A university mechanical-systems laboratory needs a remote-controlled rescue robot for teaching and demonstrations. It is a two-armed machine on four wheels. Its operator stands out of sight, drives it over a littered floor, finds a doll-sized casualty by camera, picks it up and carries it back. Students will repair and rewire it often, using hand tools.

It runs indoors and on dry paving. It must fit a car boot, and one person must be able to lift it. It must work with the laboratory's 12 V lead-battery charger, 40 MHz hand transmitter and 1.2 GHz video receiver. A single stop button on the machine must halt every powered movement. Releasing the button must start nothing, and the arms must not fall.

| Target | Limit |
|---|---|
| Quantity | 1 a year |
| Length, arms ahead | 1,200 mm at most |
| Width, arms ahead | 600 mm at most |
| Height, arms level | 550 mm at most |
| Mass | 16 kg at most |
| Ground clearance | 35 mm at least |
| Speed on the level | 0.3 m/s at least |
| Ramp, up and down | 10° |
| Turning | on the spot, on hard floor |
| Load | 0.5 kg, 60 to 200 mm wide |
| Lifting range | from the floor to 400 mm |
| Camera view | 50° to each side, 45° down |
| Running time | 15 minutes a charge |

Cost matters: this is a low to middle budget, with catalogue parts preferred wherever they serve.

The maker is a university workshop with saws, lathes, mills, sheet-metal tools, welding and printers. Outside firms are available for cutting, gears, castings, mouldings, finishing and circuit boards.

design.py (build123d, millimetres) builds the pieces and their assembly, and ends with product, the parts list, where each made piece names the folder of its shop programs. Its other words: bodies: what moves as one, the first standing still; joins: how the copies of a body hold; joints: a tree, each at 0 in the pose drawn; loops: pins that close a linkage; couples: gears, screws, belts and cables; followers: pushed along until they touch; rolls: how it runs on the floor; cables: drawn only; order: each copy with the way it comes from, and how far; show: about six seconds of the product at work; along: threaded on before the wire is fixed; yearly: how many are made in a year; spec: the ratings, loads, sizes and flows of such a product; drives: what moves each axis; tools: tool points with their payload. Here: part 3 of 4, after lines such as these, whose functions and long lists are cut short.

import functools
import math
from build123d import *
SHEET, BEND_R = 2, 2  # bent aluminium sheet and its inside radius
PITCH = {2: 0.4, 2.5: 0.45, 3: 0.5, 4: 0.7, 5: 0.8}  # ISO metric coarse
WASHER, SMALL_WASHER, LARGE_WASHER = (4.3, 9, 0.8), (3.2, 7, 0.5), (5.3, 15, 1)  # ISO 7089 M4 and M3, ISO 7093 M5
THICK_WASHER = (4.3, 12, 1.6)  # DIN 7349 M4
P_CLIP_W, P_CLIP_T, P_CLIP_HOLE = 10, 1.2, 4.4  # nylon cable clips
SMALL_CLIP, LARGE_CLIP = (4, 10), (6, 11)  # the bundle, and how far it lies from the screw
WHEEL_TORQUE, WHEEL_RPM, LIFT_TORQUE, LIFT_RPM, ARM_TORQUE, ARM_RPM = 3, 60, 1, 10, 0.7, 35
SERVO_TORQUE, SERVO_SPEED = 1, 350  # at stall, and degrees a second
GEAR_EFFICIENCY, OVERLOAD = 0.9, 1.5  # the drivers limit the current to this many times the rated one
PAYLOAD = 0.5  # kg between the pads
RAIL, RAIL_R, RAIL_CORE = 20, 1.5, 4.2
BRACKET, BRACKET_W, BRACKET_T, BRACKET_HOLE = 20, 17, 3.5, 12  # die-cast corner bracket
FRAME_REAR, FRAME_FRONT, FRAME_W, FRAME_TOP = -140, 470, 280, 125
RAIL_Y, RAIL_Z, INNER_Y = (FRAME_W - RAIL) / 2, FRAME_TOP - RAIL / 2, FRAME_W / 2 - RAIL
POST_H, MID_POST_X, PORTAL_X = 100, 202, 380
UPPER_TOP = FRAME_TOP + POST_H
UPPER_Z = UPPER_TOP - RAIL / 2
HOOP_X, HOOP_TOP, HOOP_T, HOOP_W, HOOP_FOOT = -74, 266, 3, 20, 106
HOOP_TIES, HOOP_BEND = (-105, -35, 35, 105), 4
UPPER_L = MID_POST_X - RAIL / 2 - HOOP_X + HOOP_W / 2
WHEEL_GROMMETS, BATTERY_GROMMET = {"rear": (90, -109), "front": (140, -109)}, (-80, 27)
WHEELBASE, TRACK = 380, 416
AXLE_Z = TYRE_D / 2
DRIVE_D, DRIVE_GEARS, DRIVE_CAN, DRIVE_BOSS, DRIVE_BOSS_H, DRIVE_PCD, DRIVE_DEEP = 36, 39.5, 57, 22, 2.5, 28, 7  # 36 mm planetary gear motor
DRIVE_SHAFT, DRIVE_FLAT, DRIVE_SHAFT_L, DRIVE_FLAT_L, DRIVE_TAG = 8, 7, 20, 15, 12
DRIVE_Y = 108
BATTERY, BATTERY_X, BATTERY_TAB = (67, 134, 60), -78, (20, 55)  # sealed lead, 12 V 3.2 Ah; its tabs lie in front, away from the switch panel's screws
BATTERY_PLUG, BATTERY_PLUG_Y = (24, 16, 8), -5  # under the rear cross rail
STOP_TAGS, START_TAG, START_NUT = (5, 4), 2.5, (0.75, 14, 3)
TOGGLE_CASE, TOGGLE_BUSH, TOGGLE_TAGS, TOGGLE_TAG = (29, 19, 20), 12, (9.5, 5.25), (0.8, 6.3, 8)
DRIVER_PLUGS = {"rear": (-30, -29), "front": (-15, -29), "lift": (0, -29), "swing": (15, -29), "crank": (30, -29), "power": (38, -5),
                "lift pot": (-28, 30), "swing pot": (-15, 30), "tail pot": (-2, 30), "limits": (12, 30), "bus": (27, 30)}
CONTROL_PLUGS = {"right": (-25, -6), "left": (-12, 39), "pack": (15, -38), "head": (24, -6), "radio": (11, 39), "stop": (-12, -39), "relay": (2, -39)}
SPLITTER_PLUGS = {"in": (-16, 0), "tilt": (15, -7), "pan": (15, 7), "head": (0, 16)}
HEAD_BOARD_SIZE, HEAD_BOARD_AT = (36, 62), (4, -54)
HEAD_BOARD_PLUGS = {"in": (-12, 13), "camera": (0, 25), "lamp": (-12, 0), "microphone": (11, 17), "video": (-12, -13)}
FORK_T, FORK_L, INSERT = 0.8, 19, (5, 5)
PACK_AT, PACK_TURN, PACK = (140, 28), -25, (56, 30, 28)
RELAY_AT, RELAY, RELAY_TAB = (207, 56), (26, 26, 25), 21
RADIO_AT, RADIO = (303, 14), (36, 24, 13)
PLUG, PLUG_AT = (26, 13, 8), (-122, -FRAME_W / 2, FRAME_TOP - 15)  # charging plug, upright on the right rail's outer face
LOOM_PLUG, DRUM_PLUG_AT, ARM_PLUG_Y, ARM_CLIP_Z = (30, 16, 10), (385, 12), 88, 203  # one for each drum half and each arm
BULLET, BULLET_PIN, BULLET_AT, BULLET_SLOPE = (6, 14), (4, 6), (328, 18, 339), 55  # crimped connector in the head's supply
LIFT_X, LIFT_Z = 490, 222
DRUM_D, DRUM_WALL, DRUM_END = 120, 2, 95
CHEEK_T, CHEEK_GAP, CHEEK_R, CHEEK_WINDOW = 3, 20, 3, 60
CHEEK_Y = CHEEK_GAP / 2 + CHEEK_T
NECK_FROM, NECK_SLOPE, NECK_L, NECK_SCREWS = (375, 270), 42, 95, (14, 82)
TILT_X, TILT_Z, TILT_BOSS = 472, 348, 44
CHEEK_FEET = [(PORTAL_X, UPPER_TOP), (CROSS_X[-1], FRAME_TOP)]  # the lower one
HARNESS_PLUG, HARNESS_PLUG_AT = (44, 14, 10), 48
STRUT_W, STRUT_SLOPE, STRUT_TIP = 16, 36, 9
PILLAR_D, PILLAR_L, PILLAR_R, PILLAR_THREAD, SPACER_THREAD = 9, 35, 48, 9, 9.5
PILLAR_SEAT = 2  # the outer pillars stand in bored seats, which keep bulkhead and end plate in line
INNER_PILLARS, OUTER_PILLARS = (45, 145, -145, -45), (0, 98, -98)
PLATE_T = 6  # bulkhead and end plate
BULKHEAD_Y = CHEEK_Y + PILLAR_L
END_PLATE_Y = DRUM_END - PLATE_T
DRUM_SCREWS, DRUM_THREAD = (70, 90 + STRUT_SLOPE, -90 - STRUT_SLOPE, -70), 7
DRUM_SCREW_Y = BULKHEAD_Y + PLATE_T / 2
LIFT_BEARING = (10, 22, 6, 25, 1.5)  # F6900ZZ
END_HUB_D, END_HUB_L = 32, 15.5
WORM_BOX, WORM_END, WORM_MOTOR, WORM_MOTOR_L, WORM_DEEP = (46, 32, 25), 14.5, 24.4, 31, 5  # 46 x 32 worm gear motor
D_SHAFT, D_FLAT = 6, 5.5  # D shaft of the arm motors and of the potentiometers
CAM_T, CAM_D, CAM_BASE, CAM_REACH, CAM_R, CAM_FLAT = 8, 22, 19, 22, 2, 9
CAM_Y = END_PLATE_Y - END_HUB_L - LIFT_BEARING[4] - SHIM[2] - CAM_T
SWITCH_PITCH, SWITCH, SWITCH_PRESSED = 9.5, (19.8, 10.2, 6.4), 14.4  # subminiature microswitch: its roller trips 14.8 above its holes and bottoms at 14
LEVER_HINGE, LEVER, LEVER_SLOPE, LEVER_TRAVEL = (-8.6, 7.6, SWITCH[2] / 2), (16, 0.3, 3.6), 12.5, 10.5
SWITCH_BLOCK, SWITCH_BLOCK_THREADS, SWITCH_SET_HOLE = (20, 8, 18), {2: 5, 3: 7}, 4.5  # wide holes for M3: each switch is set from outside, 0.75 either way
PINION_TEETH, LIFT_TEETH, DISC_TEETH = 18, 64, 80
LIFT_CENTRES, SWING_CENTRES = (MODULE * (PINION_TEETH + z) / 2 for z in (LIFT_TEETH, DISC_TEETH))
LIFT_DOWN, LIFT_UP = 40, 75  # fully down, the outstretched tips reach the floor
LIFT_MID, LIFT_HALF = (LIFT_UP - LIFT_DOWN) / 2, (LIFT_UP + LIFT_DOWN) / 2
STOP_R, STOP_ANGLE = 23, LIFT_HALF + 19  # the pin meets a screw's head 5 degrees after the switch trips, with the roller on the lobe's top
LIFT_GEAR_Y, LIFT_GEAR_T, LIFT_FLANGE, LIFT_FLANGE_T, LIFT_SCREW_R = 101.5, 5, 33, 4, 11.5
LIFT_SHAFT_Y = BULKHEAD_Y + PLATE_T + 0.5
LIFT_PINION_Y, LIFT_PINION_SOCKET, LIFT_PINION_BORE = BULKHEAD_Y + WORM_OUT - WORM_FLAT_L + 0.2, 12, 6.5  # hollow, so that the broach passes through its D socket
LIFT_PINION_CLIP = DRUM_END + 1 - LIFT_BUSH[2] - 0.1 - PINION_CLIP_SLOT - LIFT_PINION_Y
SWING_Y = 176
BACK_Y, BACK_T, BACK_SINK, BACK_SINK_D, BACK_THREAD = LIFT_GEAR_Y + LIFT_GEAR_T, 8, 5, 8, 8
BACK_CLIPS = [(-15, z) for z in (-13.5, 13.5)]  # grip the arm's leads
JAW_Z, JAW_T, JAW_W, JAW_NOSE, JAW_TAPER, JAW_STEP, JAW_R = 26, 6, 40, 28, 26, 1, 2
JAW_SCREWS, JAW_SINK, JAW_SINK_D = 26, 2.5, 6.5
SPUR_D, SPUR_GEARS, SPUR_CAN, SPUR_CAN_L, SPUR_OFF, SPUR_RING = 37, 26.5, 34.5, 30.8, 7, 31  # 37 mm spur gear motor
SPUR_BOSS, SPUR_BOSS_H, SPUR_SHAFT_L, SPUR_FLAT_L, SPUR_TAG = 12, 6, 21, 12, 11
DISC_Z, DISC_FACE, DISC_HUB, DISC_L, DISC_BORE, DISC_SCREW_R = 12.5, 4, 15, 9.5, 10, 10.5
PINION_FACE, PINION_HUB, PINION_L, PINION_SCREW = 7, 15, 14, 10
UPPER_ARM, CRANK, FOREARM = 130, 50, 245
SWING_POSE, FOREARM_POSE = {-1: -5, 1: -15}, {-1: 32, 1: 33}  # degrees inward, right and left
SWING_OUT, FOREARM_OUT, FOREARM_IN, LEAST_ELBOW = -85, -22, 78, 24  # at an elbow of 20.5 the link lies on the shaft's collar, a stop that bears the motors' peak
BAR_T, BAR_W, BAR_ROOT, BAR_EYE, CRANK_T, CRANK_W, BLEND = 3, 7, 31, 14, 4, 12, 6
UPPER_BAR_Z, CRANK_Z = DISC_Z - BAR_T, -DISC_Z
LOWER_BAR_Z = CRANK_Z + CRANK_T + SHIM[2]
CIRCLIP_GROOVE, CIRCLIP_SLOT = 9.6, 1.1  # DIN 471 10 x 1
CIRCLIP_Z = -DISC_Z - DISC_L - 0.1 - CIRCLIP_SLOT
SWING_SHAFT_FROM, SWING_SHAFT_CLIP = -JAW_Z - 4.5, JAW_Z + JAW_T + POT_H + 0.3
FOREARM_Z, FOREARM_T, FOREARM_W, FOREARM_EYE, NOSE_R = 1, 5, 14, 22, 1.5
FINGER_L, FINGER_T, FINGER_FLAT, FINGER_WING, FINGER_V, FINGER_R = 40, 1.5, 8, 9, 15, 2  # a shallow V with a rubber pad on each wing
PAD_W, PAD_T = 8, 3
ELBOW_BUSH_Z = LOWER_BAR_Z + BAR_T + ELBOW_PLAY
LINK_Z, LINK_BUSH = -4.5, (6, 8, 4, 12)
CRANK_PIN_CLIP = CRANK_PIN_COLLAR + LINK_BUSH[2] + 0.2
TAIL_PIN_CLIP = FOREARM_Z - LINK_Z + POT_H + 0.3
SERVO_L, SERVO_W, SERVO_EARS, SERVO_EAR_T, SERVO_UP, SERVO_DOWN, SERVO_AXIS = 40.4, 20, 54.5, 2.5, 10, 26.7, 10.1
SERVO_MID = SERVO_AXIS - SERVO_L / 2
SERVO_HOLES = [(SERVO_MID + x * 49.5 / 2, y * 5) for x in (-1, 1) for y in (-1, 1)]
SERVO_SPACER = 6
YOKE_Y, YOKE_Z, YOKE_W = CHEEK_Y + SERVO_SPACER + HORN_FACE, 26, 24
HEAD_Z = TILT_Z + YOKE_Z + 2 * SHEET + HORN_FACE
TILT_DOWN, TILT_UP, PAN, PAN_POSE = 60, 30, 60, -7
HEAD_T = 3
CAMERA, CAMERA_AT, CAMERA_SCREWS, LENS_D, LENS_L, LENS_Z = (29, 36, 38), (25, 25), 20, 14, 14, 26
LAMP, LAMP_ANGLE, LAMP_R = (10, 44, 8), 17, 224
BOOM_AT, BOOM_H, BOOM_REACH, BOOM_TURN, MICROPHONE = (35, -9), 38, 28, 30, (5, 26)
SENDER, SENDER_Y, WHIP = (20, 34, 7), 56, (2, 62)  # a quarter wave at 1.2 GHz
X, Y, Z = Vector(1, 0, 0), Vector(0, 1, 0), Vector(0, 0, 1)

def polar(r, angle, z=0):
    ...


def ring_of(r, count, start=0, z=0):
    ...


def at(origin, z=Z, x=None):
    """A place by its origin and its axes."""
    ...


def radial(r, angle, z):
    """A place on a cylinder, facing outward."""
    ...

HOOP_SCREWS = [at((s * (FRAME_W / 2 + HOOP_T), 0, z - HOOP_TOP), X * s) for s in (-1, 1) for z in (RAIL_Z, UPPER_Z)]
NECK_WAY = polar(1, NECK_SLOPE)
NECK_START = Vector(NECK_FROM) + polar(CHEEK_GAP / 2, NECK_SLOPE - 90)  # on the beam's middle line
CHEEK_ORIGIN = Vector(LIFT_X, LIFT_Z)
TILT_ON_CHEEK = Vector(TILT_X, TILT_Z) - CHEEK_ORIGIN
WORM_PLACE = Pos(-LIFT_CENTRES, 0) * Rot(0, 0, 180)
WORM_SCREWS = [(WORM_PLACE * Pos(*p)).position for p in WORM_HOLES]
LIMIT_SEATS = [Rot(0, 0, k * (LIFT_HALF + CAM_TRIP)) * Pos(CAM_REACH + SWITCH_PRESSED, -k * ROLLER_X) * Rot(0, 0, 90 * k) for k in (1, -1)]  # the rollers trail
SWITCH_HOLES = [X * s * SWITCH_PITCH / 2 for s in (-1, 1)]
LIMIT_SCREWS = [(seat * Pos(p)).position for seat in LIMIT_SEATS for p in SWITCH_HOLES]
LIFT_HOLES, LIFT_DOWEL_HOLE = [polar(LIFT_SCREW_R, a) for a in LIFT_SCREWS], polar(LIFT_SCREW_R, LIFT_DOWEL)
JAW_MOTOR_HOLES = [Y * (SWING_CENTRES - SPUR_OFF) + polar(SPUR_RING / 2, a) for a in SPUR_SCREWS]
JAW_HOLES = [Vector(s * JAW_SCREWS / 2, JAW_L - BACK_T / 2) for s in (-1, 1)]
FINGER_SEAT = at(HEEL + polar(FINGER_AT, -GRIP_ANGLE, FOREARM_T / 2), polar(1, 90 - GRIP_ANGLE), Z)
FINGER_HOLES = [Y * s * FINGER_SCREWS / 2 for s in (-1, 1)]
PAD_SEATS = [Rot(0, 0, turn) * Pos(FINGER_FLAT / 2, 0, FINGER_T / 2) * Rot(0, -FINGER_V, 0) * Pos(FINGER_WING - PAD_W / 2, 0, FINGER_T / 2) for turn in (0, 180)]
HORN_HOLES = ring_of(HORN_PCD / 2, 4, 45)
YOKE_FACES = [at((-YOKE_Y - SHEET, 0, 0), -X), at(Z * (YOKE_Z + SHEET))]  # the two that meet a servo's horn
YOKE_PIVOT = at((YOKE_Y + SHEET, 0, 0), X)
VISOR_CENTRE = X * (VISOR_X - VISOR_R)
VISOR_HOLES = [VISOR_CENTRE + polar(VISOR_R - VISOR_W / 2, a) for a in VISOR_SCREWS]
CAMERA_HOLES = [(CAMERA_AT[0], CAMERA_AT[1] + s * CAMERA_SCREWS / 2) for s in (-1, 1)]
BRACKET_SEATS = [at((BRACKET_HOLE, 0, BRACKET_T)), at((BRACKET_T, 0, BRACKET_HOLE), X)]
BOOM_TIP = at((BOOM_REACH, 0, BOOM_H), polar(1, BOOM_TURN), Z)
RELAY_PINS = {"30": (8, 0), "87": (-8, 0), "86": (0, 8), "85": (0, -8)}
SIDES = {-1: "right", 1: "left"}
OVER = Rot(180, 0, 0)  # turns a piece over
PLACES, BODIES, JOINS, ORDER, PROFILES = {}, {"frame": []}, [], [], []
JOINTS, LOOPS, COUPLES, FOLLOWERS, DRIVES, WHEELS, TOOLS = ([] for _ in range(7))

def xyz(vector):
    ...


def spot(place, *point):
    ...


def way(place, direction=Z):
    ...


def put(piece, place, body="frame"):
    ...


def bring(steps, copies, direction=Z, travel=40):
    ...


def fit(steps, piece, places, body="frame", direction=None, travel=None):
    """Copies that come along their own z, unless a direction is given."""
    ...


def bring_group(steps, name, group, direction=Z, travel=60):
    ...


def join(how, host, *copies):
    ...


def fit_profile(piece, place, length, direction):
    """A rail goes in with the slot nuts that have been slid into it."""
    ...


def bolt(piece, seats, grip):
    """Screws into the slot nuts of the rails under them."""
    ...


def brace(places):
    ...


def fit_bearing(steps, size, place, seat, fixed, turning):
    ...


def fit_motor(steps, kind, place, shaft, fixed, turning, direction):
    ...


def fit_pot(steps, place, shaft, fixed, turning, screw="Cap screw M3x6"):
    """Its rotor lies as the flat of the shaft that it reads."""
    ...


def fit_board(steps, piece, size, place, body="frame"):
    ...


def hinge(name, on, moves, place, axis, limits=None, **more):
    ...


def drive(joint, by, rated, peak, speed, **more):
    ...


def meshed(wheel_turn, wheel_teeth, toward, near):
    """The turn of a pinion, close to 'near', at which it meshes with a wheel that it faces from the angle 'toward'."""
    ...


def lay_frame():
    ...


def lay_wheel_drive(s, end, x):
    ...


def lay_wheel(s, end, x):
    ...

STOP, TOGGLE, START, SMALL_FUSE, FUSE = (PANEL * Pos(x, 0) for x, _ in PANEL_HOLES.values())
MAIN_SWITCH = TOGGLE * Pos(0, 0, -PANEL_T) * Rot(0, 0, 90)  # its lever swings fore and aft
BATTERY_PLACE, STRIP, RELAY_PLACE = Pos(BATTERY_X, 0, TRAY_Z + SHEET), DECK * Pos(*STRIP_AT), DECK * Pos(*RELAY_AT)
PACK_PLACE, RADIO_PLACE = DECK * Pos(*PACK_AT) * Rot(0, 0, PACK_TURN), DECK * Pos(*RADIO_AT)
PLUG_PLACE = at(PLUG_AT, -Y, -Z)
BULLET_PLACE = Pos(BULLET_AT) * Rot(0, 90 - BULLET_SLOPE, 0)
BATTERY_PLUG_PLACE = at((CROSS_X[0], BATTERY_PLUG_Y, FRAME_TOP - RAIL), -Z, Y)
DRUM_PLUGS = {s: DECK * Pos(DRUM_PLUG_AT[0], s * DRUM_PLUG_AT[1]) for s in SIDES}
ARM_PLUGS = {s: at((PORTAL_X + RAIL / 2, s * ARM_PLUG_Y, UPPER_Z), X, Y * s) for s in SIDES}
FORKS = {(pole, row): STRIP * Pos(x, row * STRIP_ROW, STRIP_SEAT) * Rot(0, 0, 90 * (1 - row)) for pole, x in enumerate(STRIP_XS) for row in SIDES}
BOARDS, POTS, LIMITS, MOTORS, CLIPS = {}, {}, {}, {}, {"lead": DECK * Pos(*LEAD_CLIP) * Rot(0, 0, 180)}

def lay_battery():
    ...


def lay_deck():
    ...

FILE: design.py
def lay_cage():
    for s in SIDES:
        fit_profile("Post", at((MID_POST_X, s * RAIL_Y, FRAME_TOP), Z, X), POST_H, Z)
        post = fit_profile("Post", at((PORTAL_X, s * RAIL_Y, FRAME_TOP), Z, Y * s), POST_H, Z)
        join("press", post, *fit(ORDER, "End cap", Pos(PORTAL_X, s * RAIL_Y, UPPER_TOP)))
    brace([at((x + k * RAIL / 2, s * RAIL_Y, FRAME_TOP), Z, X * k) for x, k in ((MID_POST_X, -1), (PORTAL_X, -1), (PORTAL_X, 1)) for s in SIDES])
    bar = fit_profile("Portal bar", at((PORTAL_X, -INNER_Y, UPPER_Z), Y), 2 * INNER_Y, Z)
    join("glue", bar, *fit(ORDER, "Loom plug", list(ARM_PLUGS.values())))
    for s in SIDES:
        CLIPS[s, "post"] = at((PORTAL_X + RAIL / 2, s * RAIL_Y, ARM_CLIP_Z), X, Z)
        fit(ORDER, "Loom clip", CLIPS[s, "post"])
        fit(ORDER, "Washer M4", CLIPS[s, "post"] * Pos(0, 0, 2 * P_CLIP_T), travel=10)
        bolt("Button screw M4x8", [CLIPS[s, "post"] * Pos(0, 0, 2 * P_CLIP_T + WASHER[2])], 2 * P_CLIP_T + WASHER[2])
    for s in SIDES:
        fit_profile("Upper rail", at((HOOP_X - HOOP_W / 2, s * RAIL_Y, UPPER_Z), X), UPPER_L, Z)
    seats = [p for s in SIDES for p in (at((MID_POST_X + RAIL / 2, s * RAIL_Y, UPPER_Z), X), at((PORTAL_X, s * FRAME_W / 2, UPPER_Z), Y * s))]
    fit(ORDER, "Large washer M5", seats, travel=10)  # bridges the slot's lips
    fit(ORDER, "Button screw M5x30", [seat * Pos(0, 0, LARGE_WASHER[2]) for seat in seats])
    hoop = Pos(HOOP_X, 0, HOOP_TOP) * Rot(0, 0, 90)
    fit(ORDER, "Rear hoop", hoop, travel=170)
    bolt("Button screw M4x8", [hoop * p for p in HOOP_SCREWS], HOOP_T)


def drum(s, y=0):
    return at((LIFT_X, s * y, LIFT_Z), Y * s, X)


def cheek(s, point=(0, 0)):
    """A place on a cheek's outer face, by its distance ahead of and above the lift axis."""
    return at((LIFT_X + Vector(point).X, s * CHEEK_Y, LIFT_Z + Vector(point).Y), Y * s, X)


def lay_drum(s):
    """One half of the torso: a cheek with the lift drive on it."""
    side, out, half, hub = SIDES[s], Y * s, [], []
    shoulder, pinion_body, plate = f"{side} shoulder", f"{side} lift pinion", drum(s, BULKHEAD_Y + PLATE_T)
    pinion_turn = Rot(0, 0, meshed(0, LIFT_TEETH, 180, 180))
    fit(half, "Bulkhead", drum(s, BULKHEAD_Y))
    fit(half, "Fitted pillar", [plate * Pos(polar(PILLAR_R, a, -PILLAR_SEAT)) for a in OUTER_PILLARS])
    fit(half, "Cap screw M4x12", [drum(s, BULKHEAD_Y) * Pos(polar(PILLAR_R, a)) * OVER for a in OUTER_PILLARS])
    fit(half, "Pillar", [drum(s, BULKHEAD_Y) * Pos(polar(PILLAR_R, a)) * OVER for a in INNER_PILLARS])
    fit(half, "Cap screw M4x12", [plate * Pos(polar(PILLAR_R, a)) for a in INNER_PILLARS])
    MOTORS[s, "lift"] = drum(s, BULKHEAD_Y) * WORM_PLACE
    motor = fit_motor(half, "Lift", MOTORS[s, "lift"], drum(s, BULKHEAD_Y) * Pos(-LIFT_CENTRES, 0) * pinion_turn, "frame", pinion_body, -out)
    fit(half, "Cap screw M3x10", [plate * Pos(p) for p in WORM_SCREWS])
    POTS[s, "lift"] = fit_pot(half, plate * Rot(0, 0, 180), plate, "frame", shoulder)
    end_plate, = fit(hub, "End plate", drum(s, END_PLATE_Y))
    hub_face = drum(s, END_PLATE_Y - END_HUB_L) * OVER
    rings = [fit_bearing(hub, "Lift bearing", p, end_plate, "frame", shoulder) for p in (hub_face, drum(s, DRUM_END))]
    join("press", end_plate, *fit(hub, "Pinion bush", drum(s, DRUM_END) * Pos(-LIFT_CENTRES, 0)))
    fit(hub, "Cap screw M4x6", [drum(s, DRUM_END) * Pos(polar(STOP_R, k * STOP_ANGLE)) for k in SIDES])
    join("press", *fit(hub, "Lift shaft", drum(s, LIFT_SHAFT_Y), shoulder, travel=50), *rings)
    fit(hub, "Shim", hub_face * Pos(0, 0, LIFT_BEARING[4]), shoulder)
    lobe = drum(s, CAM_Y) if s > 0 else drum(s, CAM_Y + CAM_T) * OVER
    cam, = fit(hub, "Cam", lobe, shoulder, -out)
    fit(hub, "Set screw M4x5", lobe * radial(CAM_FLAT - LIFT_BEARING[0] / 2 + 5, 180, CAM_T / 2), shoulder)
    blocks = [drum(s, END_PLATE_Y - SWITCH_BLOCK[2]) * seat for seat in LIMIT_SEATS]
    fit(hub, "Switch block", blocks, direction=-out)
    fit(hub, "Washer M3", [drum(s, DRUM_END) * Pos(p) for p in LIMIT_SCREWS], travel=10)
    fit(hub, "Button screw M3x12", [drum(s, DRUM_END + SMALL_WASHER[2]) * Pos(p) for p in LIMIT_SCREWS])
    LIMITS[s] = [blocks[0] * Pos(0, 0, -SWITCH[2]), blocks[1] * OVER]
    limits = {f"{side} {end} limit": p for end, p in zip(("lower", "upper")[::s], LIMITS[s])}
    levers = {name: bring(hub, [put("Limit switch", p), put("Switch lever", p, name)], -out)[1] for name, p in limits.items()}
    fit(hub, "Cap screw M2x10", [block * Pos(p - Z * SWITCH[2]) * OVER for block in blocks for p in SWITCH_HOLES])
    FOLLOWERS.extend({"joint": name, "between": [copy, cam], "toward": -1} for name, copy in levers.items())  # on the switch's own spring
    bring_group(half, f"{side} end plate", hub, out)
    fit(half, "Button screw M4x12", [drum(s, DRUM_END) * Pos(polar(PILLAR_R, a)) for a in OUTER_PILLARS])
    place = drum(s, LIFT_PINION_Y) * Pos(-LIFT_CENTRES, 0) * pinion_turn
    pinion, = fit(half, "Lift pinion", place, pinion_body, travel=60)
    fit(half, "Pinion clip", place * Pos(0, 0, LIFT_PINION_CLIP), pinion_body, way(place, X), 20)
    wall = []
    side_plate, = fit(wall, f"{side.title()} cheek", at((LIFT_X, CHEEK_Y if s > 0 else -CHEEK_GAP / 2, LIFT_Z), -Y, X))
    if s > 0:
        fit(wall, "Cheek spacer", cheek(s, TILT_ON_CHEEK))
        fit(wall, "Button screw M4x8", cheek(s, TILT_ON_CHEEK) * Pos(0, 0, -CHEEK_T) * OVER)
    else:
        join("glue", side_plate, *fit(wall, "Harness plug", NECK_PLUG))  # double-sided tape, as under lamp and video sender
    bring_group(half, f"{side} cheek", wall, -out)
    fit(half, "Button screw M4x8", [drum(s, CHEEK_GAP / 2) * Pos(polar(PILLAR_R, a)) * OVER for a in INNER_PILLARS])
    fit(half, "Drum tube", drum(s, CHEEK_Y), travel=100)
    fit(half, "Button screw M3x8", [drum(s) * radial(DRUM_D / 2, a, DRUM_SCREW_Y) for a in DRUM_SCREWS if a != -s * (90 + STRUT_SLOPE)])
    hinge(f"{side} lift", "frame", shoulder, drum(s, DRUM_END), -Y, [-LIFT_DOWN, LIFT_UP])
    hinge(pinion_body, "frame", pinion_body, place, -Y)
    for name, switch in limits.items():
        hinge(name, "frame", name, switch * Pos(LEVER_HINGE), way(switch, -Z), [0, LEVER_TRAVEL])
    COUPLES.append({"follows": pinion_body, "drive": f"{side} lift", "ratio": -LIFT_TEETH / PINION_TEETH, "between": [pinion, pinion.replace("pinion", "gear")]})
    gain = GEAR_EFFICIENCY * LIFT_TEETH / PINION_TEETH
    drive(f"{side} lift", motor, LIFT_TORQUE * gain, OVERLOAD * LIFT_TORQUE * gain, 6 * LIFT_RPM * PINION_TEETH / LIFT_TEETH)
    return half


NECK = at((NECK_START.X, 0, NECK_START.Y), Vector(NECK_WAY.X, 0, NECK_WAY.Y), Y)
NECK_PLUG = at(spot(NECK, -CHEEK_Y, 0, HARNESS_PLUG_AT), -Y, way(NECK))


def lay_torso():
    feet = [at((x, s * CHEEK_Y, z), Z, Y * s) for x, z in CHEEK_FEET for s in SIDES]
    fit(ORDER, "Corner bracket", feet)
    bolt("Cap screw M4x8", [foot * BRACKET_SEATS[0] for foot in feet], BRACKET_T)
    torso, neck_screws = [], lambda s: [cheek(s, NECK_START + NECK_WAY * d - CHEEK_ORIGIN) for d in NECK_SCREWS]
    bring_group(torso, "right drum", lay_drum(-1))
    fit(torso, "Neck beam", NECK, direction=Y)
    fit(torso, "Button screw M4x10", neck_screws(-1))
    bring_group(torso, "left drum", lay_drum(1), Y)
    fit(torso, "Button screw M4x10", neck_screws(1))
    bring_group(ORDER, "torso", torso, Z, 120)
    fit(ORDER, "Cheek spacer", [at((x, -CHEEK_GAP / 2, z + BRACKET_HOLE), Y) for x, z in CHEEK_FEET], direction=-X, travel=25)
    fit(ORDER, "Cap screw M4x12", [foot * BRACKET_SEATS[1] for foot in feet])
    struts = [Pos(PORTAL_X, s * DRUM_SCREW_Y, UPPER_TOP) for s in SIDES]
    fit(ORDER, "Strut", struts)
    bolt("Button screw M4x6", [p * Pos(0, 0, SHEET) for p in struts], SHEET)
    fit(ORDER, "Button screw M3x10", [drum(s) * radial(DRUM_D / 2 + SHEET, -s * (90 + STRUT_SLOPE), DRUM_SCREW_Y) for s in SIDES])


def lay_jaw(s, up, joint, wheel_turn):
    """A jaw of the fork with its bearing, motor and pinion."""
    side, steps = SIDES[s], []
    shoulder, pinion_body = f"{side} shoulder", f"{side} {joint} pinion"
    jaw = at((LIFT_X, s * SWING_Y, LIFT_Z + up * JAW_Z), Z * up, -X * s * up)
    turn = meshed(wheel_turn, DISC_TEETH, -90 * s, -90 * s)
    place = at(spot(jaw, 0, SWING_CENTRES, JAW_T - SPUR_SHAFT_L), Z * up, polar(1, turn))
    seat, = fit(steps, "Jaw", jaw, shoulder)
    fit_bearing(steps, "Swing bearing", jaw * OVER, seat, shoulder, f"{side} upper arm")
    MOTORS[s, joint] = jaw * Pos(0, SWING_CENTRES, JAW_T) * Rot(0, 180, 0)
    motor = fit_motor(steps, "Arm", MOTORS[s, joint], place * Pos(0, 0, SPUR_SHAFT_L) * OVER, shoulder, pinion_body, Z * up)
    fit(steps, "Cap screw M3x6", [jaw * Pos(p + Z * JAW_SINK) * OVER for p in JAW_MOTOR_HOLES], shoulder)
    pinion, = fit(steps, "Pinion", place, pinion_body, -Z * up)
    fit(steps, "Set screw M3x4", place * radial(D_FLAT - D_SHAFT / 2 + 4, 0, PINION_SCREW), pinion_body)
    bring_group(ORDER, f"{side} {joint} jaw", steps, Z if up > 0 else Y * s)
    fit(ORDER, "Cap screw M3x12", [jaw * Pos(p + Z * JAW_T) for p in JAW_HOLES], shoulder)
    hinge(pinion_body, shoulder, pinion_body, place, -Z * s)
    gain = GEAR_EFFICIENCY * DISC_TEETH / PINION_TEETH
    drive(f"{side} {joint}", motor, ARM_TORQUE * gain, OVERLOAD * ARM_TORQUE * gain, 6 * ARM_RPM * PINION_TEETH / DISC_TEETH)
    return jaw, pinion

def lay_arm(s):
    side = SIDES[s]
    shoulder, upper, crank, link, forearm = (f"{side} {name}" for name in ("shoulder", "upper arm", "crank", "link", "forearm"))
    swing, heading, root = -s * SWING_POSE[s], -s * FOREARM_POSE[s], Pos(LIFT_X, s * SWING_Y, LIFT_Z)
    bar, lever = root * Rot(0, 0, swing), root * Rot(0, 0, heading + 180)
    elbow = Pos(spot(bar, UPPER_ARM, 0)) * Rot(0, 0, heading)
    rod = Pos(spot(lever, CRANK, 0)) * Rot(0, 0, swing) * Pos(0, 0, LINK_Z)
    high = lambda place, z: place * Pos(0, 0, z)

    gear = []
    join("press", *fit(gear, "Lift gear", drum(s, LIFT_GEAR_Y), shoulder), *fit(gear, "Stop pin", drum(s, BACK_Y) * Pos(polar(STOP_R, s * LIFT_MID)) * OVER, shoulder),
         *fit(gear, "Dowel", drum(s, LIFT_GEAR_Y - LIFT_FLANGE_T + 1) * Pos(LIFT_DOWEL_HOLE), shoulder))
    bring_group(ORDER, f"{side} lift gear", gear, Y * s)
    fit(ORDER, "Back plate", drum(s, BACK_Y), shoulder)
    fit(ORDER, "Cap screw M4x12", [drum(s, BACK_Y + BACK_T - BACK_SINK) * Pos(p) for p in LIFT_HOLES], shoulder)
    clips = [drum(s, BACK_Y + BACK_T) * Pos(*p) for p in BACK_CLIPS]
    CLIPS[s, "crank"], CLIPS[s, "swing"] = sorted(clips, key=lambda clip: clip.position.Z)
    fit(ORDER, "Cable clip", clips, shoulder)
    fit(ORDER, "Button screw M4x8", [clip * Pos(0, 0, 2 * P_CLIP_T) for clip in clips], shoulder)
    _, crank_pinion = lay_jaw(s, -1, "crank", heading + 180)

    arm, hand, linkage, rod_steps = [], [], [], []
    shaft, = fit(arm, "Swing shaft", bar, upper)
    fit(arm, "Arm bar", high(bar, LOWER_BAR_Z), upper, -Z)
    fit(arm, "Sunk screw M3x8", [bar * Pos(p) * OVER for p in ring_of(DISC_SCREW_R, 3, 0, LOWER_BAR_Z)], upper)
    fit(arm, "Arm bar", high(bar, UPPER_BAR_Z), upper)
    swing_disc, = fit(arm, "Disc", high(bar, DISC_Z), upper)
    fit(arm, "Cap screw M3x12", [bar * Pos(p) for p in ring_of(DISC_SCREW_R, 3, 0, DISC_Z + DISC_FACE)], upper)
    blade = high(elbow, FOREARM_Z) if s < 0 else high(elbow, FOREARM_Z + FOREARM_T) * OVER
    strip, = fit(hand, "Forearm", blade, forearm)
    join("press", strip, *fit(hand, "Elbow bush", high(elbow, ELBOW_BUSH_Z), forearm, -Z))
    fit(hand, "Elbow pin", high(elbow, LOWER_BAR_Z + BAR_T), upper)
    tip = blade * FINGER_SEAT
    finger, = fit(hand, "Finger", tip, forearm)
    fit(hand, "Button screw M2.5x6", [tip * Pos(p + Z * FINGER_T) for p in FINGER_HOLES], forearm)
    join("glue", finger, *fit(hand, "Pad", [tip * seat for seat in PAD_SEATS], forearm, way(tip)))
    tail = elbow * Pos(-CRANK, 0, FOREARM_Z) * OVER
    fit(hand, "Tail pin", tail, forearm)
    fit(hand, "Thick washer M4", elbow * Pos(-CRANK, 0, FOREARM_Z + FOREARM_T), forearm, travel=15)  # bridges the D hole
    fit(hand, "Lock nut M4", elbow * Pos(-CRANK, 0, FOREARM_Z + FOREARM_T + THICK_WASHER[2]), forearm)
    bring_group(arm, f"{side} forearm", hand, way(bar, X), 70)
    fit(arm, "Button screw M4x8", [bar * Pos(UPPER_ARM, 0, DISC_Z), bar * Pos(UPPER_ARM, 0, LOWER_BAR_Z) * OVER], upper)
    fit(arm, "Shim", high(bar, LOWER_BAR_Z) * OVER, upper)
    fit(linkage, "Crank", high(lever, CRANK_Z), crank)
    crank_disc, = fit(linkage, "Disc", high(lever, CRANK_Z) * OVER, crank)
    fit(linkage, "Cap screw M3x8", [lever * Pos(p) * OVER for p in ring_of(DISC_SCREW_R, 3, 0, CRANK_Z - DISC_FACE)], crank)
    pin = lever * Pos(CRANK, 0, CRANK_Z + CRANK_T)
    fit(linkage, "Crank pin", pin, crank)
    fit(linkage, "Lock nut M4", high(pin, -CRANK_T) * OVER, crank)
    join("press", *fit(rod_steps, "Link", rod, link), *fit(rod_steps, "Link bush", [rod * Pos(x, 0, BAR_T) for x in (0, UPPER_ARM)], link))
    bring_group(linkage, f"{side} link", rod_steps)
    fit(linkage, "E-clip", high(pin, CRANK_PIN_CLIP), crank, way(pin, X), 10)
    bring_group(arm, f"{side} crank", linkage, -Z)
    join("snap", shaft, *fit(arm, "Circlip", high(bar, CIRCLIP_Z + CIRCLIP_SLOT) * OVER, upper))
    POTS[s, "tail"] = fit_pot(arm, rod * Pos(UPPER_ARM, 0) * Rot(0, 180, 0), tail, link, forearm, "Cap screw M3x5")
    fit(arm, "E-clip", high(tail, TAIL_PIN_CLIP) * Rot(0, 0, 90), forearm, way(tail, Y), 10)
    bring_group(ORDER, f"{side} arm", arm, Z, 80)
    jaw, swing_pinion = lay_jaw(s, 1, "swing", swing)
    POTS[s, "swing"] = fit_pot(ORDER, high(jaw, JAW_T) * Rot(0, 0, 90), bar, shoulder, upper)
    fit(ORDER, "E-clip", high(bar, SWING_SHAFT_CLIP), upper, way(bar, X), 12)

    inward, bent = -Z * s, FOREARM_POSE[s] - SWING_POSE[s]
    # The swing's inner end is that for the forearm as drawn: the controller keeps the elbow bent by LEAST_ELBOW, clear of the dead point
    hinge(f"{side} swing", shoulder, upper, root, inward, [SWING_OUT - SWING_POSE[s], bent - LEAST_ELBOW])
    hinge(f"{side} crank", shoulder, crank, root, inward, [FOREARM_OUT - FOREARM_POSE[s], FOREARM_IN - FOREARM_POSE[s]],
          after={f"{side} swing": FOREARM_OUT - LEAST_ELBOW - SWING_POSE[s]})
    hinge(f"{side} elbow", upper, forearm, elbow, inward)
    hinge(f"{side} link", crank, link, rod, inward)
    LOOPS.append({"between": [link, forearm], "at": xyz(spot(rod, UPPER_ARM, 0)), "axis": xyz(Z)})
    for joint, pair in (("swing", [swing_pinion, swing_disc]), ("crank", [crank_pinion, crank_disc])):
        COUPLES.append({"follows": f"{side} {joint} pinion", "drive": f"{side} {joint}", "ratio": -DISC_TEETH / PINION_TEETH, "between": pair})
    TOOLS.append({"on": finger, "at": xyz(spot(tip, 0, 0, FINGER_T + PAD_T)), "payload_kg": PAYLOAD / 2})


YOKE = at((TILT_X, 0, TILT_Z), Z, Y)
TILT_SERVO = at((TILT_X, -CHEEK_Y - SERVO_SPACER, TILT_Z), -Y, Z)
NECK_BAR = Pos(TILT_X, 0, TILT_Z + YOKE_Z + SHEET)
HEAD = Pos(TILT_X, 0, HEAD_Z) * Rot(0, 0, PAN_POSE)
HEAD_TOP = HEAD * Pos(0, 0, HEAD_T)
LAMP_PLACE = HEAD_TOP * Pos(VISOR_CENTRE) * Rot(0, 0, LAMP_ANGLE) * Pos(LAMP_R, 0)
SENDER_PLACE, MICROPHONE_PLACE = NECK_BAR * Pos(0, SENDER_Y, SHEET), HEAD_TOP * Pos(*BOOM_AT) * BOOM_TIP


def lay_head():
    fit(ORDER, "Servo spacer", [TILT_SERVO * Pos(*p, -SERVO_SPACER) for p in SERVO_HOLES], travel=10)
    tilt = bring(ORDER, [put("Tilt servo", TILT_SERVO), put("Tilt servo horn", TILT_SERVO, "neck")], -Y)
    fit(ORDER, "Washer M3", [TILT_SERVO * Pos(*p, SERVO_EAR_T) for p in SERVO_HOLES], travel=15)
    fit(ORDER, "Cap screw M3x12", [TILT_SERVO * Pos(*p, SERVO_EAR_T + SMALL_WASHER[2]) for p in SERVO_HOLES])
    head, neck = [], []
    plate, = fit(head, "Head plate", HEAD, "head")
    pan = bring(head, [put("Pan servo", HEAD * OVER, "head"), put("Pan servo horn", Pos(TILT_X, 0, HEAD_Z) * OVER, "neck")], -Z)
    fit(head, "Washer M3", [HEAD * OVER * Pos(*p, SERVO_EAR_T) for p in SERVO_HOLES], "head", travel=20)
    fit(head, "Cap screw M3x6", [HEAD * OVER * Pos(*p, SERVO_EAR_T + SMALL_WASHER[2]) for p in SERVO_HOLES], "head", travel=20)
    fit(head, "Visor", HEAD_TOP, "head")
    fit(head, "Button screw M3x10", [HEAD * Pos(p) * OVER for p in VISOR_HOLES], "head")
    fit(head, "Camera", HEAD_TOP * Pos(*CAMERA_AT), "head")
    fit(head, "Button screw M3x8", [HEAD * Pos(*p) * OVER for p in CAMERA_HOLES], "head")
    join("glue", plate, *fit(head, "Lamp", LAMP_PLACE, "head"))
    BOARDS["head"] = fit_board(head, "Head board", HEAD_BOARD_SIZE, HEAD_TOP * Pos(*HEAD_BOARD_AT), "head")
    fit(head, "Microphone", HEAD_TOP * Pos(*BOOM_AT), "head")
    join("press", *fit(neck, "Tilt yoke", YOKE, "neck"), *fit(neck, "Tilt bush", YOKE * YOKE_PIVOT, "neck"))
    join("glue", *fit(neck, "Neck bar", NECK_BAR, "neck"), *fit(neck, "Video sender", SENDER_PLACE, "neck"))
    bring_group(neck, "head", head)
    fit(neck, "Button screw M3x8", [YOKE * Pos(p + Z * YOKE_Z) * OVER for p in HORN_HOLES], "neck")
    bring_group(ORDER, "neck", neck)
    fit(ORDER, "Button screw M3x5", [YOKE * YOKE_FACES[0] * Pos(p) for p in HORN_HOLES], "neck")
    fit(ORDER, "Shoulder screw", cheek(1, TILT_ON_CHEEK) * Pos(0, 0, CHEEK_GAP))
    hinge("tilt", "frame", "neck", YOKE, -Y, [-TILT_DOWN, TILT_UP])
    hinge("pan", "neck", "head", HEAD, Z, [-PAN - PAN_POSE, PAN - PAN_POSE])
    for joint, servo in (("tilt", tilt), ("pan", pan)):
        drive(joint, servo, SERVO_TORQUE / 3, SERVO_TORQUE, SERVO_SPEED)


CORNERS = [(s, end, x) for end, x in (("rear", 0), ("front", WHEELBASE)) for s in SIDES]
lay_frame()
for corner in CORNERS:
    lay_wheel_drive(*corner)
lay_deck()
lay_cage()
lay_torso()
for side in SIDES:
    lay_arm(side)
lay_head()
for corner in CORNERS:
    lay_wheel(*corner)
lay_battery()
join("glue", "Side rail-1", *fit(ORDER, "Charging plug", PLUG_PLACE))  # hook-and-loop tape
join("press", *fit(ORDER, "Bullet socket", BULLET_PLACE * OVER), *fit(ORDER, "Bullet plug", BULLET_PLACE, travel=10))


# ---- Wiring ----
# 12 V drive rail: lead battery, its plug, 16 A slow fuse, 30 A relay, and a 1.5 mm2 pair by way of the strip to each driver board; 12.4 A at rated load, 18.6 A with all ten bridges at their limit.
#   Each driver board has a DRV8701 with four MOSFETs and a shunt for each wheel (3 A, 1.5 mm2 by way of the strip), and DRV8871 bridges for lift (0.9 A), swing and crank (1.2 A, all 0.5 mm2); resistors set the limits.
#   It reads the lift, swing and tail potentiometers (three-core leads) and the two lift limit switches (two-core leads), and makes its own 5 V.
#   Every screw of the strip holds one crimped fork. Each drum half and each arm has a ten-pole plug. A driver board's supply plug is an XT30, which fits none of its motor sockets.
# Stop, channel 1, 12 V 0.15 A: 2 A fuse, main switch, the stop button's first contact, the 30 A relay's coil, and a transistor on the control board that RUN turns on.
# Stop, channel 2, 5 V 0.1 A: the second contact feeds the start button and the holding contact of the control board's relay, whose coil voltage is RUN. That relay feeds both servos.
#   Without RUN the driver boards' bridges are off, even if the 30 A relay has stuck. So the button cuts all twelve drives, and releasing it starts nothing until start is pressed.
#   The worms hold the arms up, and the camera stays on.
# 6 V rail: blue NiMH pack with its 5 A fuse, second pole of the main switch, control board, splitter; 0.8 A running, 4 A with both servos stalled.
#   The control board takes the receiver's pulse train, commands the drivers over two bus leads, and sends the servo pulses through the splitter.
#   The bus leads carry clock, data and RUN through resistors, and no minus: the two rails meet in one wire from the control board to the strip. Their plugs are JST PH, and fit no XH socket.
#   The head board makes 5 V for camera, lamp and video sender, and biases the microphone. Its supply, lamp and microphone have a plug series each. There are no brakes, encoders or fans.
# Charging lead: 12 V 1 A through the 2 A fuse; 6 V 0.2 A through the main switch when it is off; one minus, from the battery's plug.
# The ties that bundle the leads on deck, head and links are not drawn

CABLES = []
RED, BLACK, WHITE, BLUE, ORANGE = "#d8261a plastic", "black plastic", "white plastic", "#1f48c8 plastic", "#e0601c plastic"
MAIN_D, WHEEL_WIRE_D, WIRE_D, LEAD_D = 3, 2.4, 1.6, 2  # 2.5, 1.5 and 0.5 mm2, and a signal lead


def stop(place, point, direction=None, body="frame"):
    """A point of a cable's way in a place's own axes; at an end, the direction leads out of the terminal."""
    return body, spot(place, point), direction and way(place, Vector(direction))


def on(body, *points, place=Pos()):
    return [stop(place, p, body=body) for p in points]


def cable(d, colour, *route):
    stops = [r if isinstance(r, tuple) and isinstance(r[0], str) else ("frame", Vector(r), None) for r in route]
    points, through = [p for _, p, _ in stops], []
    for k, (body, point, direction) in enumerate(stops):
        if direction is None:
            direction = (point - points[k - 1]).normalized() + (points[k + 1] - point).normalized()
        elif k == len(stops) - 1:
            direction = -direction
        through.append([body, xyz(point), xyz(direction.normalized())])
    CABLES.append({"d": d, "finish": colour, "through": through})


def beside(route, shift):
    return [Vector(p) + shift for p in route]


TURNED = {"control": ["head", "right"], "splitter": ["in", "tilt", "pan"], "head": ["in", "lamp", "video"]}  # sockets whose pins lie along y


def socket(board, name, pin=0):
    """A lead's end in a socket, whose first pin is on the negative side."""
    plugs = {"control": CONTROL_PLUGS, "splitter": SPLITTER_PLUGS, "head": HEAD_BOARD_PLUGS}.get(board, DRIVER_PLUGS)
    row = Y if name in TURNED.get(board, ()) else X
    return stop(BOARDS[board], Vector(*plugs[name], 2) + row * 2 * pin, Z, "head" if board == "head" else "frame")


def over(end, height, shift=(0, 0)):
    return end[0], end[1] + Vector(*shift, height), None


def pole(number, row):
    return stop(FORKS[number, row], (0, FORK_L, 2.3), Y)


def plug_end(place, size, end, across):
    return stop(place, (end * size[0] / 2, across, size[2] / 2), X * end)


def through_deck(grommet, shift, direction=-Z):
    return "frame", Vector(*grommet, FRAME_TOP + SHEET / 2) + shift, direction


def through_clip(name, heading, shift, body="frame", size=SMALL_CLIP):
    """Both mouths of a cable clip; heading and shift are in its own axes."""
    loop = Vector(-size[1], 0, size[0] / 2 + P_CLIP_T)
    return [stop(CLIPS[name], loop + shift + heading * (end * P_CLIP_W / 2), heading, body) for end in (-1, 1)]


def relay_pin(name):
    return stop(RELAY_PLACE, (*RELAY_PINS[name], RELAY[2] + 7), Z)


def toggle(throw, side):
    return stop(MAIN_SWITCH, (throw * TOGGLE_TAGS[0], side * TOGGLE_TAGS[1], -TOGGLE_CASE[2] - 6), X * throw if throw else (0, side, -1))


ON, COMMON, CHARGE, COIL_POLE, PACK_POLE = -1, 0, 1, -1, 1  # the main switch's tags, from the front, and its poles
POLARITY = ((-1, RED), (1, BLACK))
WHEEL_POLES, SUPPLY_POLES = {(-1, "rear"): 0, (1, "rear"): 4, (-1, "front"): 6, (1, "front"): 8}, {-1: 2, 1: 10}  # the plus pole; minus is the next
TRUNK = [(62, -10, 164), (125, -12, 150), (190, -2, 144), (238, 20, 148), (300, 14, 152)]  # along the deck
ARCH = [(238, 25, 190), (284, 28, 254), (326, 25, 336), (350, -24, 446)]  # from the deck to the head, with slack for tilt and pan


def wire_battery():
    # Both leads end in insulated receptacles, which are not drawn
    plus, minus = (stop(BATTERY_PLACE, (BATTERY_TAB[0], s * BATTERY_TAB[1], BATTERY[2] + 4), -X) for s in (1, -1))
    cable(MAIN_D, RED, plus, (-76, 50, 118), (-92, 44, 118), (-110, 43, 119), (-117, 41, 108), (-117, 26, 92), (-119, -22, 90), (-127, -35, 95), plug_end(BATTERY_PLUG_PLACE, BATTERY_PLUG, -1, 4))
    cable(MAIN_D, BLACK, minus, (-92, -55, 118), (-110, -54, 119), (-116, -49, 108), (-126, -42, 99), plug_end(BATTERY_PLUG_PLACE, BATTERY_PLUG, -1, -4))


def from_battery(pin, lane, shift):
    """From the plug, over the battery and up through the deck."""
    return [plug_end(BATTERY_PLUG_PLACE, BATTERY_PLUG, 1, -4 * pin), *beside([(-124, 23, 100), (-116, 27, 108), (-108, 27, 119), (-92, 27, 118)], Y * lane),
            through_deck(BATTERY_GROMMET, shift, Z)]


def wire_stop():
    tag = lambda end, channel: stop(STOP, (end * STOP_TAGS[0], channel * STOP_TAGS[1], -32), Y * channel)
    start = lambda end, way: stop(START, (end * START_TAG, 0, -21), Y * way)
    cable(WIRE_D, RED, toggle(ON, COIL_POLE), (-76, -52, 146), (-80, -68, 144), tag(1, -1))
    cable(WIRE_D, RED, tag(-1, -1), (-76, -88, 138), (-17, -116, 131), (70, -122, 130), (150, -121, 130), (190, -112, 131), (228, -78, 140), (218, 10, 170),
          over(relay_pin("86"), 14, (4, -4)), relay_pin("86"))
    coil, ground = (socket("control", "relay", pin / 2) for pin in (-1, 1))
    cable(WIRE_D, BLACK, relay_pin("85"), over(relay_pin("85"), 14, (-4, -8)), (170, -4, 176), (104, -16, 172), over(coil, 20, (4, 0)), coil)
    cable(WIRE_D, BLACK, ground, over(ground, 18, (6, -4)), (130, -24, 160), over(pole(11, 1), 6, (-5, 14)), pole(11, 1))  # shares the left driver's fork
    feed, hold, run = (socket("control", "stop", pin) for pin in (-1, 0, 1))
    aft = lambda lead, k: [lead, over(lead, 20, (-6, 0)), *beside([(16, -18, 170), (-56, -26, 168)], Y * 2 * k)]
    cable(1.2, RED, *aft(feed, -1), (-72, -44, 158), (-72, -72, 140), (-88, -91, 133), (-108, -90, 138), tag(-1, 1))
    cable(1.2, ORANGE, tag(1, 1), (-115, -68, 146), (-119, -48, 151), (-112, -31, 154), start(-1, 1))
    cable(1.2, ORANGE, *aft(hold, 0), (-78, -28, 156), start(-1, -1))
    cable(1.2, WHITE, *aft(run, 1), (-78, -23, 156), start(1, -1))


def wire_supply():
    fused, unfused = (stop(FUSE, (x, 0, -33), -Y) for x in (-3, 3))
    small_fused = stop(SMALL_FUSE, (-3, 0, -33), Y)
    cable(MAIN_D, RED, *from_battery(-1, -3, (-2, 0)), (-85, 23, 138), unfused)
    cable(MAIN_D, RED, fused, (-78, 11, 148), (-50, 2, 168), (40, -2, 174), (150, 10, 178), (200, 44, 186), over(relay_pin("30"), 14, (-2, -2)), relay_pin("30"))
    for s, first in SUPPLY_POLES.items():
        plus, minus = (pole(first + k, -1) for k in range(2))
        cable(WHEEL_WIRE_D, RED, relay_pin("87"), over(relay_pin("87"), 14, (s, -8)), *beside([(204, -10, 168), (208, -66, 158), (190, -100, 152)], X * -1.5 * s),
              *([(130, -108, 158)] if s < 0 else []), over(plus, 7, (6, -15)), plus)
        cable(WHEEL_WIRE_D, BLACK, *from_battery(1, 1.5 + 1.3 * s, (1, 1.4 * s)), *beside([(-76, 14, 135), (-76, -70, 132), (-50, -92, 133), (30, -108, 134), (66, -114, 146)], Vector(-1.3 * s, -1.3 * s)),
              *([(130, -117, 150)] if s > 0 else []), over(minus, 7, (-6, -16)), minus)
        for k, (pin, colour) in enumerate(POLARITY):
            start, end = socket(s, "power", 1.25 * pin), pole(first + k, 1)
            cable(WHEEL_WIRE_D, colour, start, over(start, 22, (10, 0)), ((start[1].X + end[1].X) / 2 + 10, -14 + 14 * s, 176 + 14 * s + 4 * k), over(end, 9, (-5, 16)), end)
    cable(WHEEL_WIRE_D, RED, stop(FUSE, (-3, 0, -33), Y), (-108, 5.5, 140), stop(SMALL_FUSE, (3, 0, -33), Y))
    cable(WIRE_D, RED, small_fused, (-109, -14, 140), (-106, -32, 135), toggle(COMMON, COIL_POLE))
    pack = lambda y: stop(PACK_PLACE, (-PACK[0] / 2, y, PACK[2] - 8), -X)
    cable(WIRE_D, RED, pack(3), (95, 50, 162), (40, 20, 178), (-48, -26, 174), (-73, -56, 153), (-88, -67, 138), toggle(COMMON, PACK_POLE))
    pack_plus, pack_minus = (socket("control", "pack", pin) for pin in (-1, 1))
    cable(WIRE_D, RED, toggle(ON, PACK_POLE), (-73, -47, 153), (-48, -20, 174), (50, -8, 178), over(pack_plus, 22, (-6, 0)), pack_plus)
    cable(WIRE_D, BLACK, pack(-3), (100, 36, 158), (92, 14, 166), over(pack_minus, 18, (0, 6)), pack_minus)

    def trailing(k):
        """Through the clip, and over the rail to the charging plug."""
        shift = polar(0.5, 120 * k)
        return [*through_clip("lead", Y, Vector(shift.X, 0, shift.Y)), *beside([(-122, -130, 134)], X * 2 * k),
                plug_end(PLUG_PLACE, PLUG, -1, 3 * k)]

    cable(WHEEL_WIRE_D, RED, small_fused, (-116, -18, 141), (-120, -75, 133), *trailing(0))
    cable(WIRE_D, RED, toggle(CHARGE, PACK_POLE), (-117, -62, 143), (-120, -82, 133), *trailing(1))
    cable(WIRE_D, BLACK, *from_battery(1, 5, (-1, 2.8)), (-92, 29, 134), (-114, 18, 133), (-122, -20, 132), (-122, -80, 132), *trailing(-1))


def wire_wheels():
    for s, end, x in CORNERS:
        for k, (pin, colour) in enumerate(POLARITY):
            number = WHEEL_POLES[s, end] + k
            start, inner, outer, hole = socket(s, end, pin), pole(number, 1), pole(number, -1), WHEEL_GROMMETS[end]
            down = through_deck(hole, (1.3 * s, 1.3 * pin))
            cable(WHEEL_WIRE_D, RED, start, over(start, 20, (8, 2)), (20 + 5 * number, -36 + 2 * number, 164 + number), over(inner, 9, (-6, 14)), inner)
            tag = stop(Pos(x - pin * DRIVE_TAG, s * (DRIVE_Y - DRIVE_GEARS - DRIVE_CAN - 4), AXLE_Z), (0, 0, 1), Z)
            under = [over(down, -18, (-8, 14)), (50, -20 + 3 * k, 96), (24, s * 6, 97 + 3 * k)] if end == "rear" else [over(down, -18, (16, 8)), (300, -24 + 3 * k, 97), (352, s * 6, 97 + 3 * k)]
            cable(WHEEL_WIRE_D, colour, outer, (0.6 * outer[1].X + 0.4 * hole[0], -103, 141), down, *under, tag)


def wire_arm(s):
    side = SIDES[s]
    shoulder, inside = f"{side} shoulder", drum(s)
    lane = lambda k: Vector(0, 2.4 * (k % 4 - 1.5) + 4.8 * s, 2.4 * (k // 4))
    leave = lambda start: [start, over(start, 22, (8, 0)), (30, (start[1].Y - 10) / 2, 172)]

    def plugged(start, route, plug, k):
        """A lead from the driver board to an in-line plug; gives the start of its other half."""
        across = 2.4 * (k - 2.5)
        cable(*start[:2], *leave(start[2]), *route, plug_end(plug, LOOM_PLUG, -1, across))
        return *start[:2], plug_end(plug, LOOM_PLUG, 1, across)

    def to_drum(k, *start):
        return *plugged(start, [*beside(TRUNK, lane(k)), (345, s * DRUM_PLUG_AT[1] + 2.4 * (k - 2.5), 138)], DRUM_PLUGS[s], k), (414 - k, s * 6, 144 + 2 * k), (424 - 2 * k, s * 4, 180), (440, s * 4, 206 + 2.4 * k)

    for k, (pin, colour) in enumerate(POLARITY):
        cable(*to_drum(k, WIRE_D, colour, socket(s, "lift", pin)), *on("frame", (6, 8 * pin, 8), (27, 8 * pin, 16), (40, 8 * pin, 25), place=inside),
              stop(inside, (28, 8 * pin, BULKHEAD_Y - WORM_BOX[2] / 2), X))
    window = lambda v, k: on("frame", (-22, 6 * v, 6), (-17 + 2 * k, 20 * v, 16), (-20 + 2 * k, 27 * v, 34), (-24 + 2 * k, 32 * v + 3 * k * v, 51), place=inside)
    cable(*to_drum(2, LEAD_D, WHITE, socket(s, "lift pot")), *window(-1, 0), *on("frame", (-19, -25, 60), (-9, -18, 60), place=inside), stop(POTS[s, "lift"], (1, 13, 6), (1, 0.5, 0)))
    for k, (v, switch) in enumerate(zip((1, -1), LIMITS[s])):
        cable(*to_drum(3 + k, LEAD_D, WHITE, socket(s, "limits", v)), *window(v, 1), *on("frame", (-14, 38 * v, 60), (6, 41 * v, 59), (22, 39 * v, 60), place=inside),
              stop(switch, (-3.6, -7, SWITCH[2] / 2), (0, 0, -v)))

    # Clipped to the post, the arm's leads hang in a loop 112 long over a span of 62 to 90, and pass 12 or more from the lift pinion
    run = [*TRUNK, (352, -34, 150), (392, -48, 182), (396, -58, 208)] if s < 0 else [*TRUNK[:2], (186, 2, 152), (226, 34, 192), (268, 46, 256), (350, 62, 258), (390, 64, 238), (399, 62, 221)]
    fork = Pos(LIFT_X, 0, LIFT_Z)

    def to_fork(k, *start):
        strand, shift = polar(1.9, 60 * k), Vector(0, 2.2 * (k % 2), 2.2 * (k // 2 - 1))
        return (*plugged(start, beside(run, shift), ARM_PLUGS[s], k), *through_clip((s, "post"), -Y * s, Vector(strand.X, 0, strand.Y), size=LARGE_CLIP),
                *beside([(397, s * 151, 190), (408, s * 162, 180), (424, s * 154, 186)], Vector(strand.Y, 0, strand.X)),
                stop(fork, (-38, s * (121 + 2 * (k % 2)), 1.5 * (1 - k // 2)), (1, -0.4 * s, 0), shoulder))

    clipped = lambda joint, up, shift: through_clip((s, joint), -Y * s * up, Vector(shift), shoulder)
    for joint, up in (("swing", 1), ("crank", -1)):
        for k, (pin, colour) in enumerate(POLARITY):
            top = JAW_Z + JAW_T + SPUR_GEARS + SPUR_CAN_L + 4
            climb = [(-23, s * 115, up * 38), (pin * SPUR_TAG, s * 113, up * 66), (pin * SPUR_TAG, s * 117, up * (top - 4))]
            cable(*to_fork(k + 2 * (up > 0), WIRE_D, BLACK, socket(s, joint, pin)), *clipped(joint, up, (0.8 * pin, 0, -0.6)), *on(shoulder, *climb, place=fork),
                  stop(fork, (pin * SPUR_TAG, s * (SWING_Y - SWING_CENTRES + SPUR_OFF - 1), up * top), -Y * s, shoulder))
    pot = POTS[s, "swing"]
    cable(*to_fork(4, LEAD_D, BLACK, socket(s, "swing pot")), *clipped("swing", 1, Z * 0.8), *on(shoulder, (-26, s * 124, 33), (-26, s * 142, 43), place=fork),
          *on(shoulder, *([(6, 26, 8)] if s < 0 else [(16, -8, 22), (8, 14, 22), (2, 22, 13)]), place=pot), stop(pot, (0, 13, 6), Y, shoulder))
    lever, rod = PLACES["Crank"][s > 0], PLACES["Link"][s > 0]
    pot = POTS[s, "tail"]
    cable(*to_fork(5, LEAD_D, BLACK, socket(s, "tail pot")), *on(shoulder, (-26, s * 126, 1), (-20, s * 138, 2), place=fork), *on(f"{side} crank", (24, s * 14, 14), (52, s * 15, 15), place=lever),
          *on(f"{side} link", (-6, s * 15, 7), (24, s * 9, 2), (50, s * 7, 1), (80, s * 8, -1), place=rod),
          *on(f"{side} link", *([(18, 18, 4)] if s > 0 else [(28, -2, 9), (16, 19, 8)]), place=pot), stop(pot, (0, 13, 6), (0.5, 1, 0), f"{side} link"))


def wire_signals():
    for s in SIDES:
        start, end = socket(s, "bus"), socket("control", SIDES[s])
        cable(LEAD_D, BLUE, start, over(start, 18, (12, 0)), over(end, 18, (-12, 0)), end)
    start = socket("control", "radio")
    cable(LEAD_D, ORANGE, start, over(start, 18, (12, 0)), (150, 70, 164), (186, 32, 166), (238, 24, 158), (268, 16, 138), stop(RADIO_PLACE, (-RADIO[0] / 2, 0, 7), -X))
    cable(1.2, BLACK, stop(RADIO_PLACE, (RADIO[0] / 2, 6, 7), X), (334, 34, 140), (316, 92, 150), (275, 140, 160), (254, 145, 180), (226, 145, 140), (187, 144, 128), (152, 144, 132), (126, 144, 167),
          (114, 144, 219), (106, 134, 230), (98, 118, 228), (90, 115, 212), (83, 122, 200), (75, 139, 200), (67, 145, 218), (46, 132, 232), (-20, 116, 252), (-62, 107, 254),
          stop(Pos(HOOP_X, HOOP_TIES[-1], HOOP_TOP), (0, 0, 0), -Z))  # the receiver's aerial, 0.7 m, knotted to the hoop
    start, end = socket("control", "head"), socket("splitter", "in")
    cable(3, WHITE, start, over(start, 22, (8, -8)), (150, -6, 162), (200, -18, 164), over(end, 16, (-6, 0)), end)
    start = socket("splitter", "tilt")
    for pin in (-1, 0, 1):  # pulse, plus and minus
        cable(WIRE_D, RED, socket("splitter", "tilt", 1.25 * pin), over(start, 14, (10, 2 * pin)), *beside([(310, -30, 142), (352, -20, 184), (362, -22, 246), (384, -22, 272)], Y * 1.5 * pin),
              stop(NECK_PLUG, (-HARNESS_PLUG[0] / 2, 2 * pin, HARNESS_PLUG[2] / 2), -X))
    cable(3, RED, stop(NECK_PLUG, (HARNESS_PLUG[0] / 2, 0, HARNESS_PLUG[2] / 2), X), (442, -28, 314), (448, -38, 302), (460, -34, 291), (471, -20, 300), stop(TILT_SERVO, (SERVO_MID - SERVO_L / 2, 0, -3), -X))
    start = socket("splitter", "pan")
    cable(3.5, BLACK, start, over(start, 16, (-10, 10)), *beside(ARCH, (4, 4, 0)), (394, -14, 446), stop(HEAD * OVER, (SERVO_MID - SERVO_L / 2, 0, 4 - SERVO_DOWN), -X, "head"))
    climb = lambda pin: [start := socket("splitter", "head", pin / 2), over(start, 16, (-6, 6)), *beside(ARCH[:2], Y * (2 * pin - 4))]
    arrive = lambda pin: [*beside(ARCH[3:], Y * (2 * pin - 2)), (406, -59 + 2 * pin, 476), socket("head", "in", pin)]
    cable(2.2, ORANGE, *climb(-1), stop(BULLET_PLACE, (0, 0, -BULLET[1]), -Z))
    cable(2.2, BLUE, stop(BULLET_PLACE, (0, 0, BULLET[1]), Z), *arrive(-1))
    cable(2.2, WHITE, *climb(1), ARCH[2], *arrive(1))
    cable(3, BLACK, socket("head", "camera"), *on("head", (3, -24, 34), (-6, 0, 38), (-5, 16, 32), place=HEAD), stop(HEAD_TOP, (CAMERA_AT[0] - CAMERA[0] / 2, CAMERA_AT[1], 26), -X, "head"))
    for pin, colour in POLARITY:
        cable(1.2, colour, socket("head", "lamp", pin / 2), *on("head", *beside([(-10, -44, 36), (-14, 4, 36), (-4, 44, 14), (10, 58, 8)], X * pin), place=HEAD),
              stop(LAMP_PLACE, (-LAMP[0] / 2, pin, LAMP[2] / 2), -X, "head"))
        cable(1.2, WHITE, socket("head", "microphone", pin / 2), *on("head", *beside([(24, -34, 34), (52, -30, 38), (72, -26, 40), (70, -17, 32), (54, -16, 32), (49, -17, 40)], Y * pin), place=HEAD),
              stop(MICROPHONE_PLACE, (0, pin, -3), -Z, "head"))
    cable(3, BLACK, socket("head", "video"), *on("head", (-24, -68, 34), (-62, -48, 24), (-76, -4, 8), place=HEAD), *on("neck", (-48, 46, 8), place=NECK_BAR),
          stop(SENDER_PLACE, (-SENDER[0] / 2, 0, SENDER[2] / 2), -X, "neck"))


wire_battery()
wire_supply()
wire_stop()
wire_wheels()
for side in SIDES:
    wire_arm(side)
wire_signals()


def made(folder, material, finish):
    return {"folder": folder, "material": material, "finish": finish}


def bought(name, material, finish, grams, *threads, **more):
    return {"bought": name, "material": material, "finish": finish, "grams": grams, **({"threads": list(threads)} if threads else {}), **more}


def thread(d, start, depth, male=False, pitch=None):
    return {"male": male, "d": d, "pitch": pitch or PITCH[d], "from": xyz(start), "to": xyz(Vector(start) - Z * depth)}


PROFILE, ALLOY, SHEET_ALLOY = "aluminium 6063-T6", "aluminium 6061-T6", "aluminium 5052-H32"
BRASS, STEEL, STAINLESS = "brass C360", "steel C45", "stainless steel 304"
SCREWS = {"Cap": "ISO4762", "Button": "ISO7380", "Pan": "ISO7045", "Sunk": "ISO10642", "Set": "ISO4026"}
WHEEL_MOTOR, LIFT_MOTOR = "36 mm planetary gear motor 100:1, 12 V, 60 rpm free, 3 N m at 2 A and 45 rpm", "worm gear motor 46 x 32, 12 V 0.6 A, 10 rpm, 1 N m"
ARM_MOTOR, SERVO = "37 mm spur gear motor, 12 V 0.8 A, 35 rpm, 0.7 N m", "hobby servo standard 55 g, metal gears, 1 N m, 6 V"
POT, STRIP_NAME = "hollow-shaft potentiometer 22 mm, 10 k, for a 6 mm D shaft", "barrier terminal strip, 12 poles, 9.5 mm pitch, 20 A"
STOP_NAME, SWITCH_NAME = "emergency stop button 16 mm, 30 mm head, twist release, 2 NC, 3 A", "subminiature microswitch with roller lever, 20 x 10, 5 A"
START_NAME, BULLET_NAME = "start push button M12, 1 NO, 2 A, with its nut", "insulated bullet crimp connector 4 mm, plug and socket, 5 A"

PIECES = {
    **{name: made(name.lower().replace(" ", "_"), material, finish) for material, finish, names in [
        (PROFILE, "aluminium", ["Side rail", "Cross rail", "Portal bar", "Upper rail", "Post", "Neck beam", "Switch block"]),
        (SHEET_ALLOY, "aluminium", ["Rear hoop", "Battery tray", "Strut", "Tilt yoke", "Neck bar", "Finger"]),
        (SHEET_ALLOY, "black paint", ["Deck", "Switch panel", "Head plate"]),
        (ALLOY, "aluminium", ["Motor bracket", "Bearing block", "Hub", "Right cheek", "Left cheek", "Drum tube", "Bulkhead", "End plate", "Pillar", "Fitted pillar",
                              "Cheek spacer", "Cam", "Back plate", "Jaw", "Forearm"]),
        (STEEL, "steel", ["Axle", "Coupling", "Lift shaft", "Swing shaft"]),
        (STAINLESS, "stainless steel", ["Arm bar", "Crank", "Link", "Elbow pin", "Crank pin", "Tail pin"]),
        (BRASS, "brass", ["Lift gear", "Lift pinion", "Disc", "Pinion", "Elbow bush"]),
        ("ABS", "white plastic", ["Rim"]), ("acrylic", "#e8381c plastic", ["Visor"]), ("rubber NR", "grey rubber", ["Pad"]),
        ("FR4", "green plastic", ["Driver board", "Control board", "Head board"]), ("FR4", "#c9c4a0 plastic", ["Splitter board"])] for name in names},
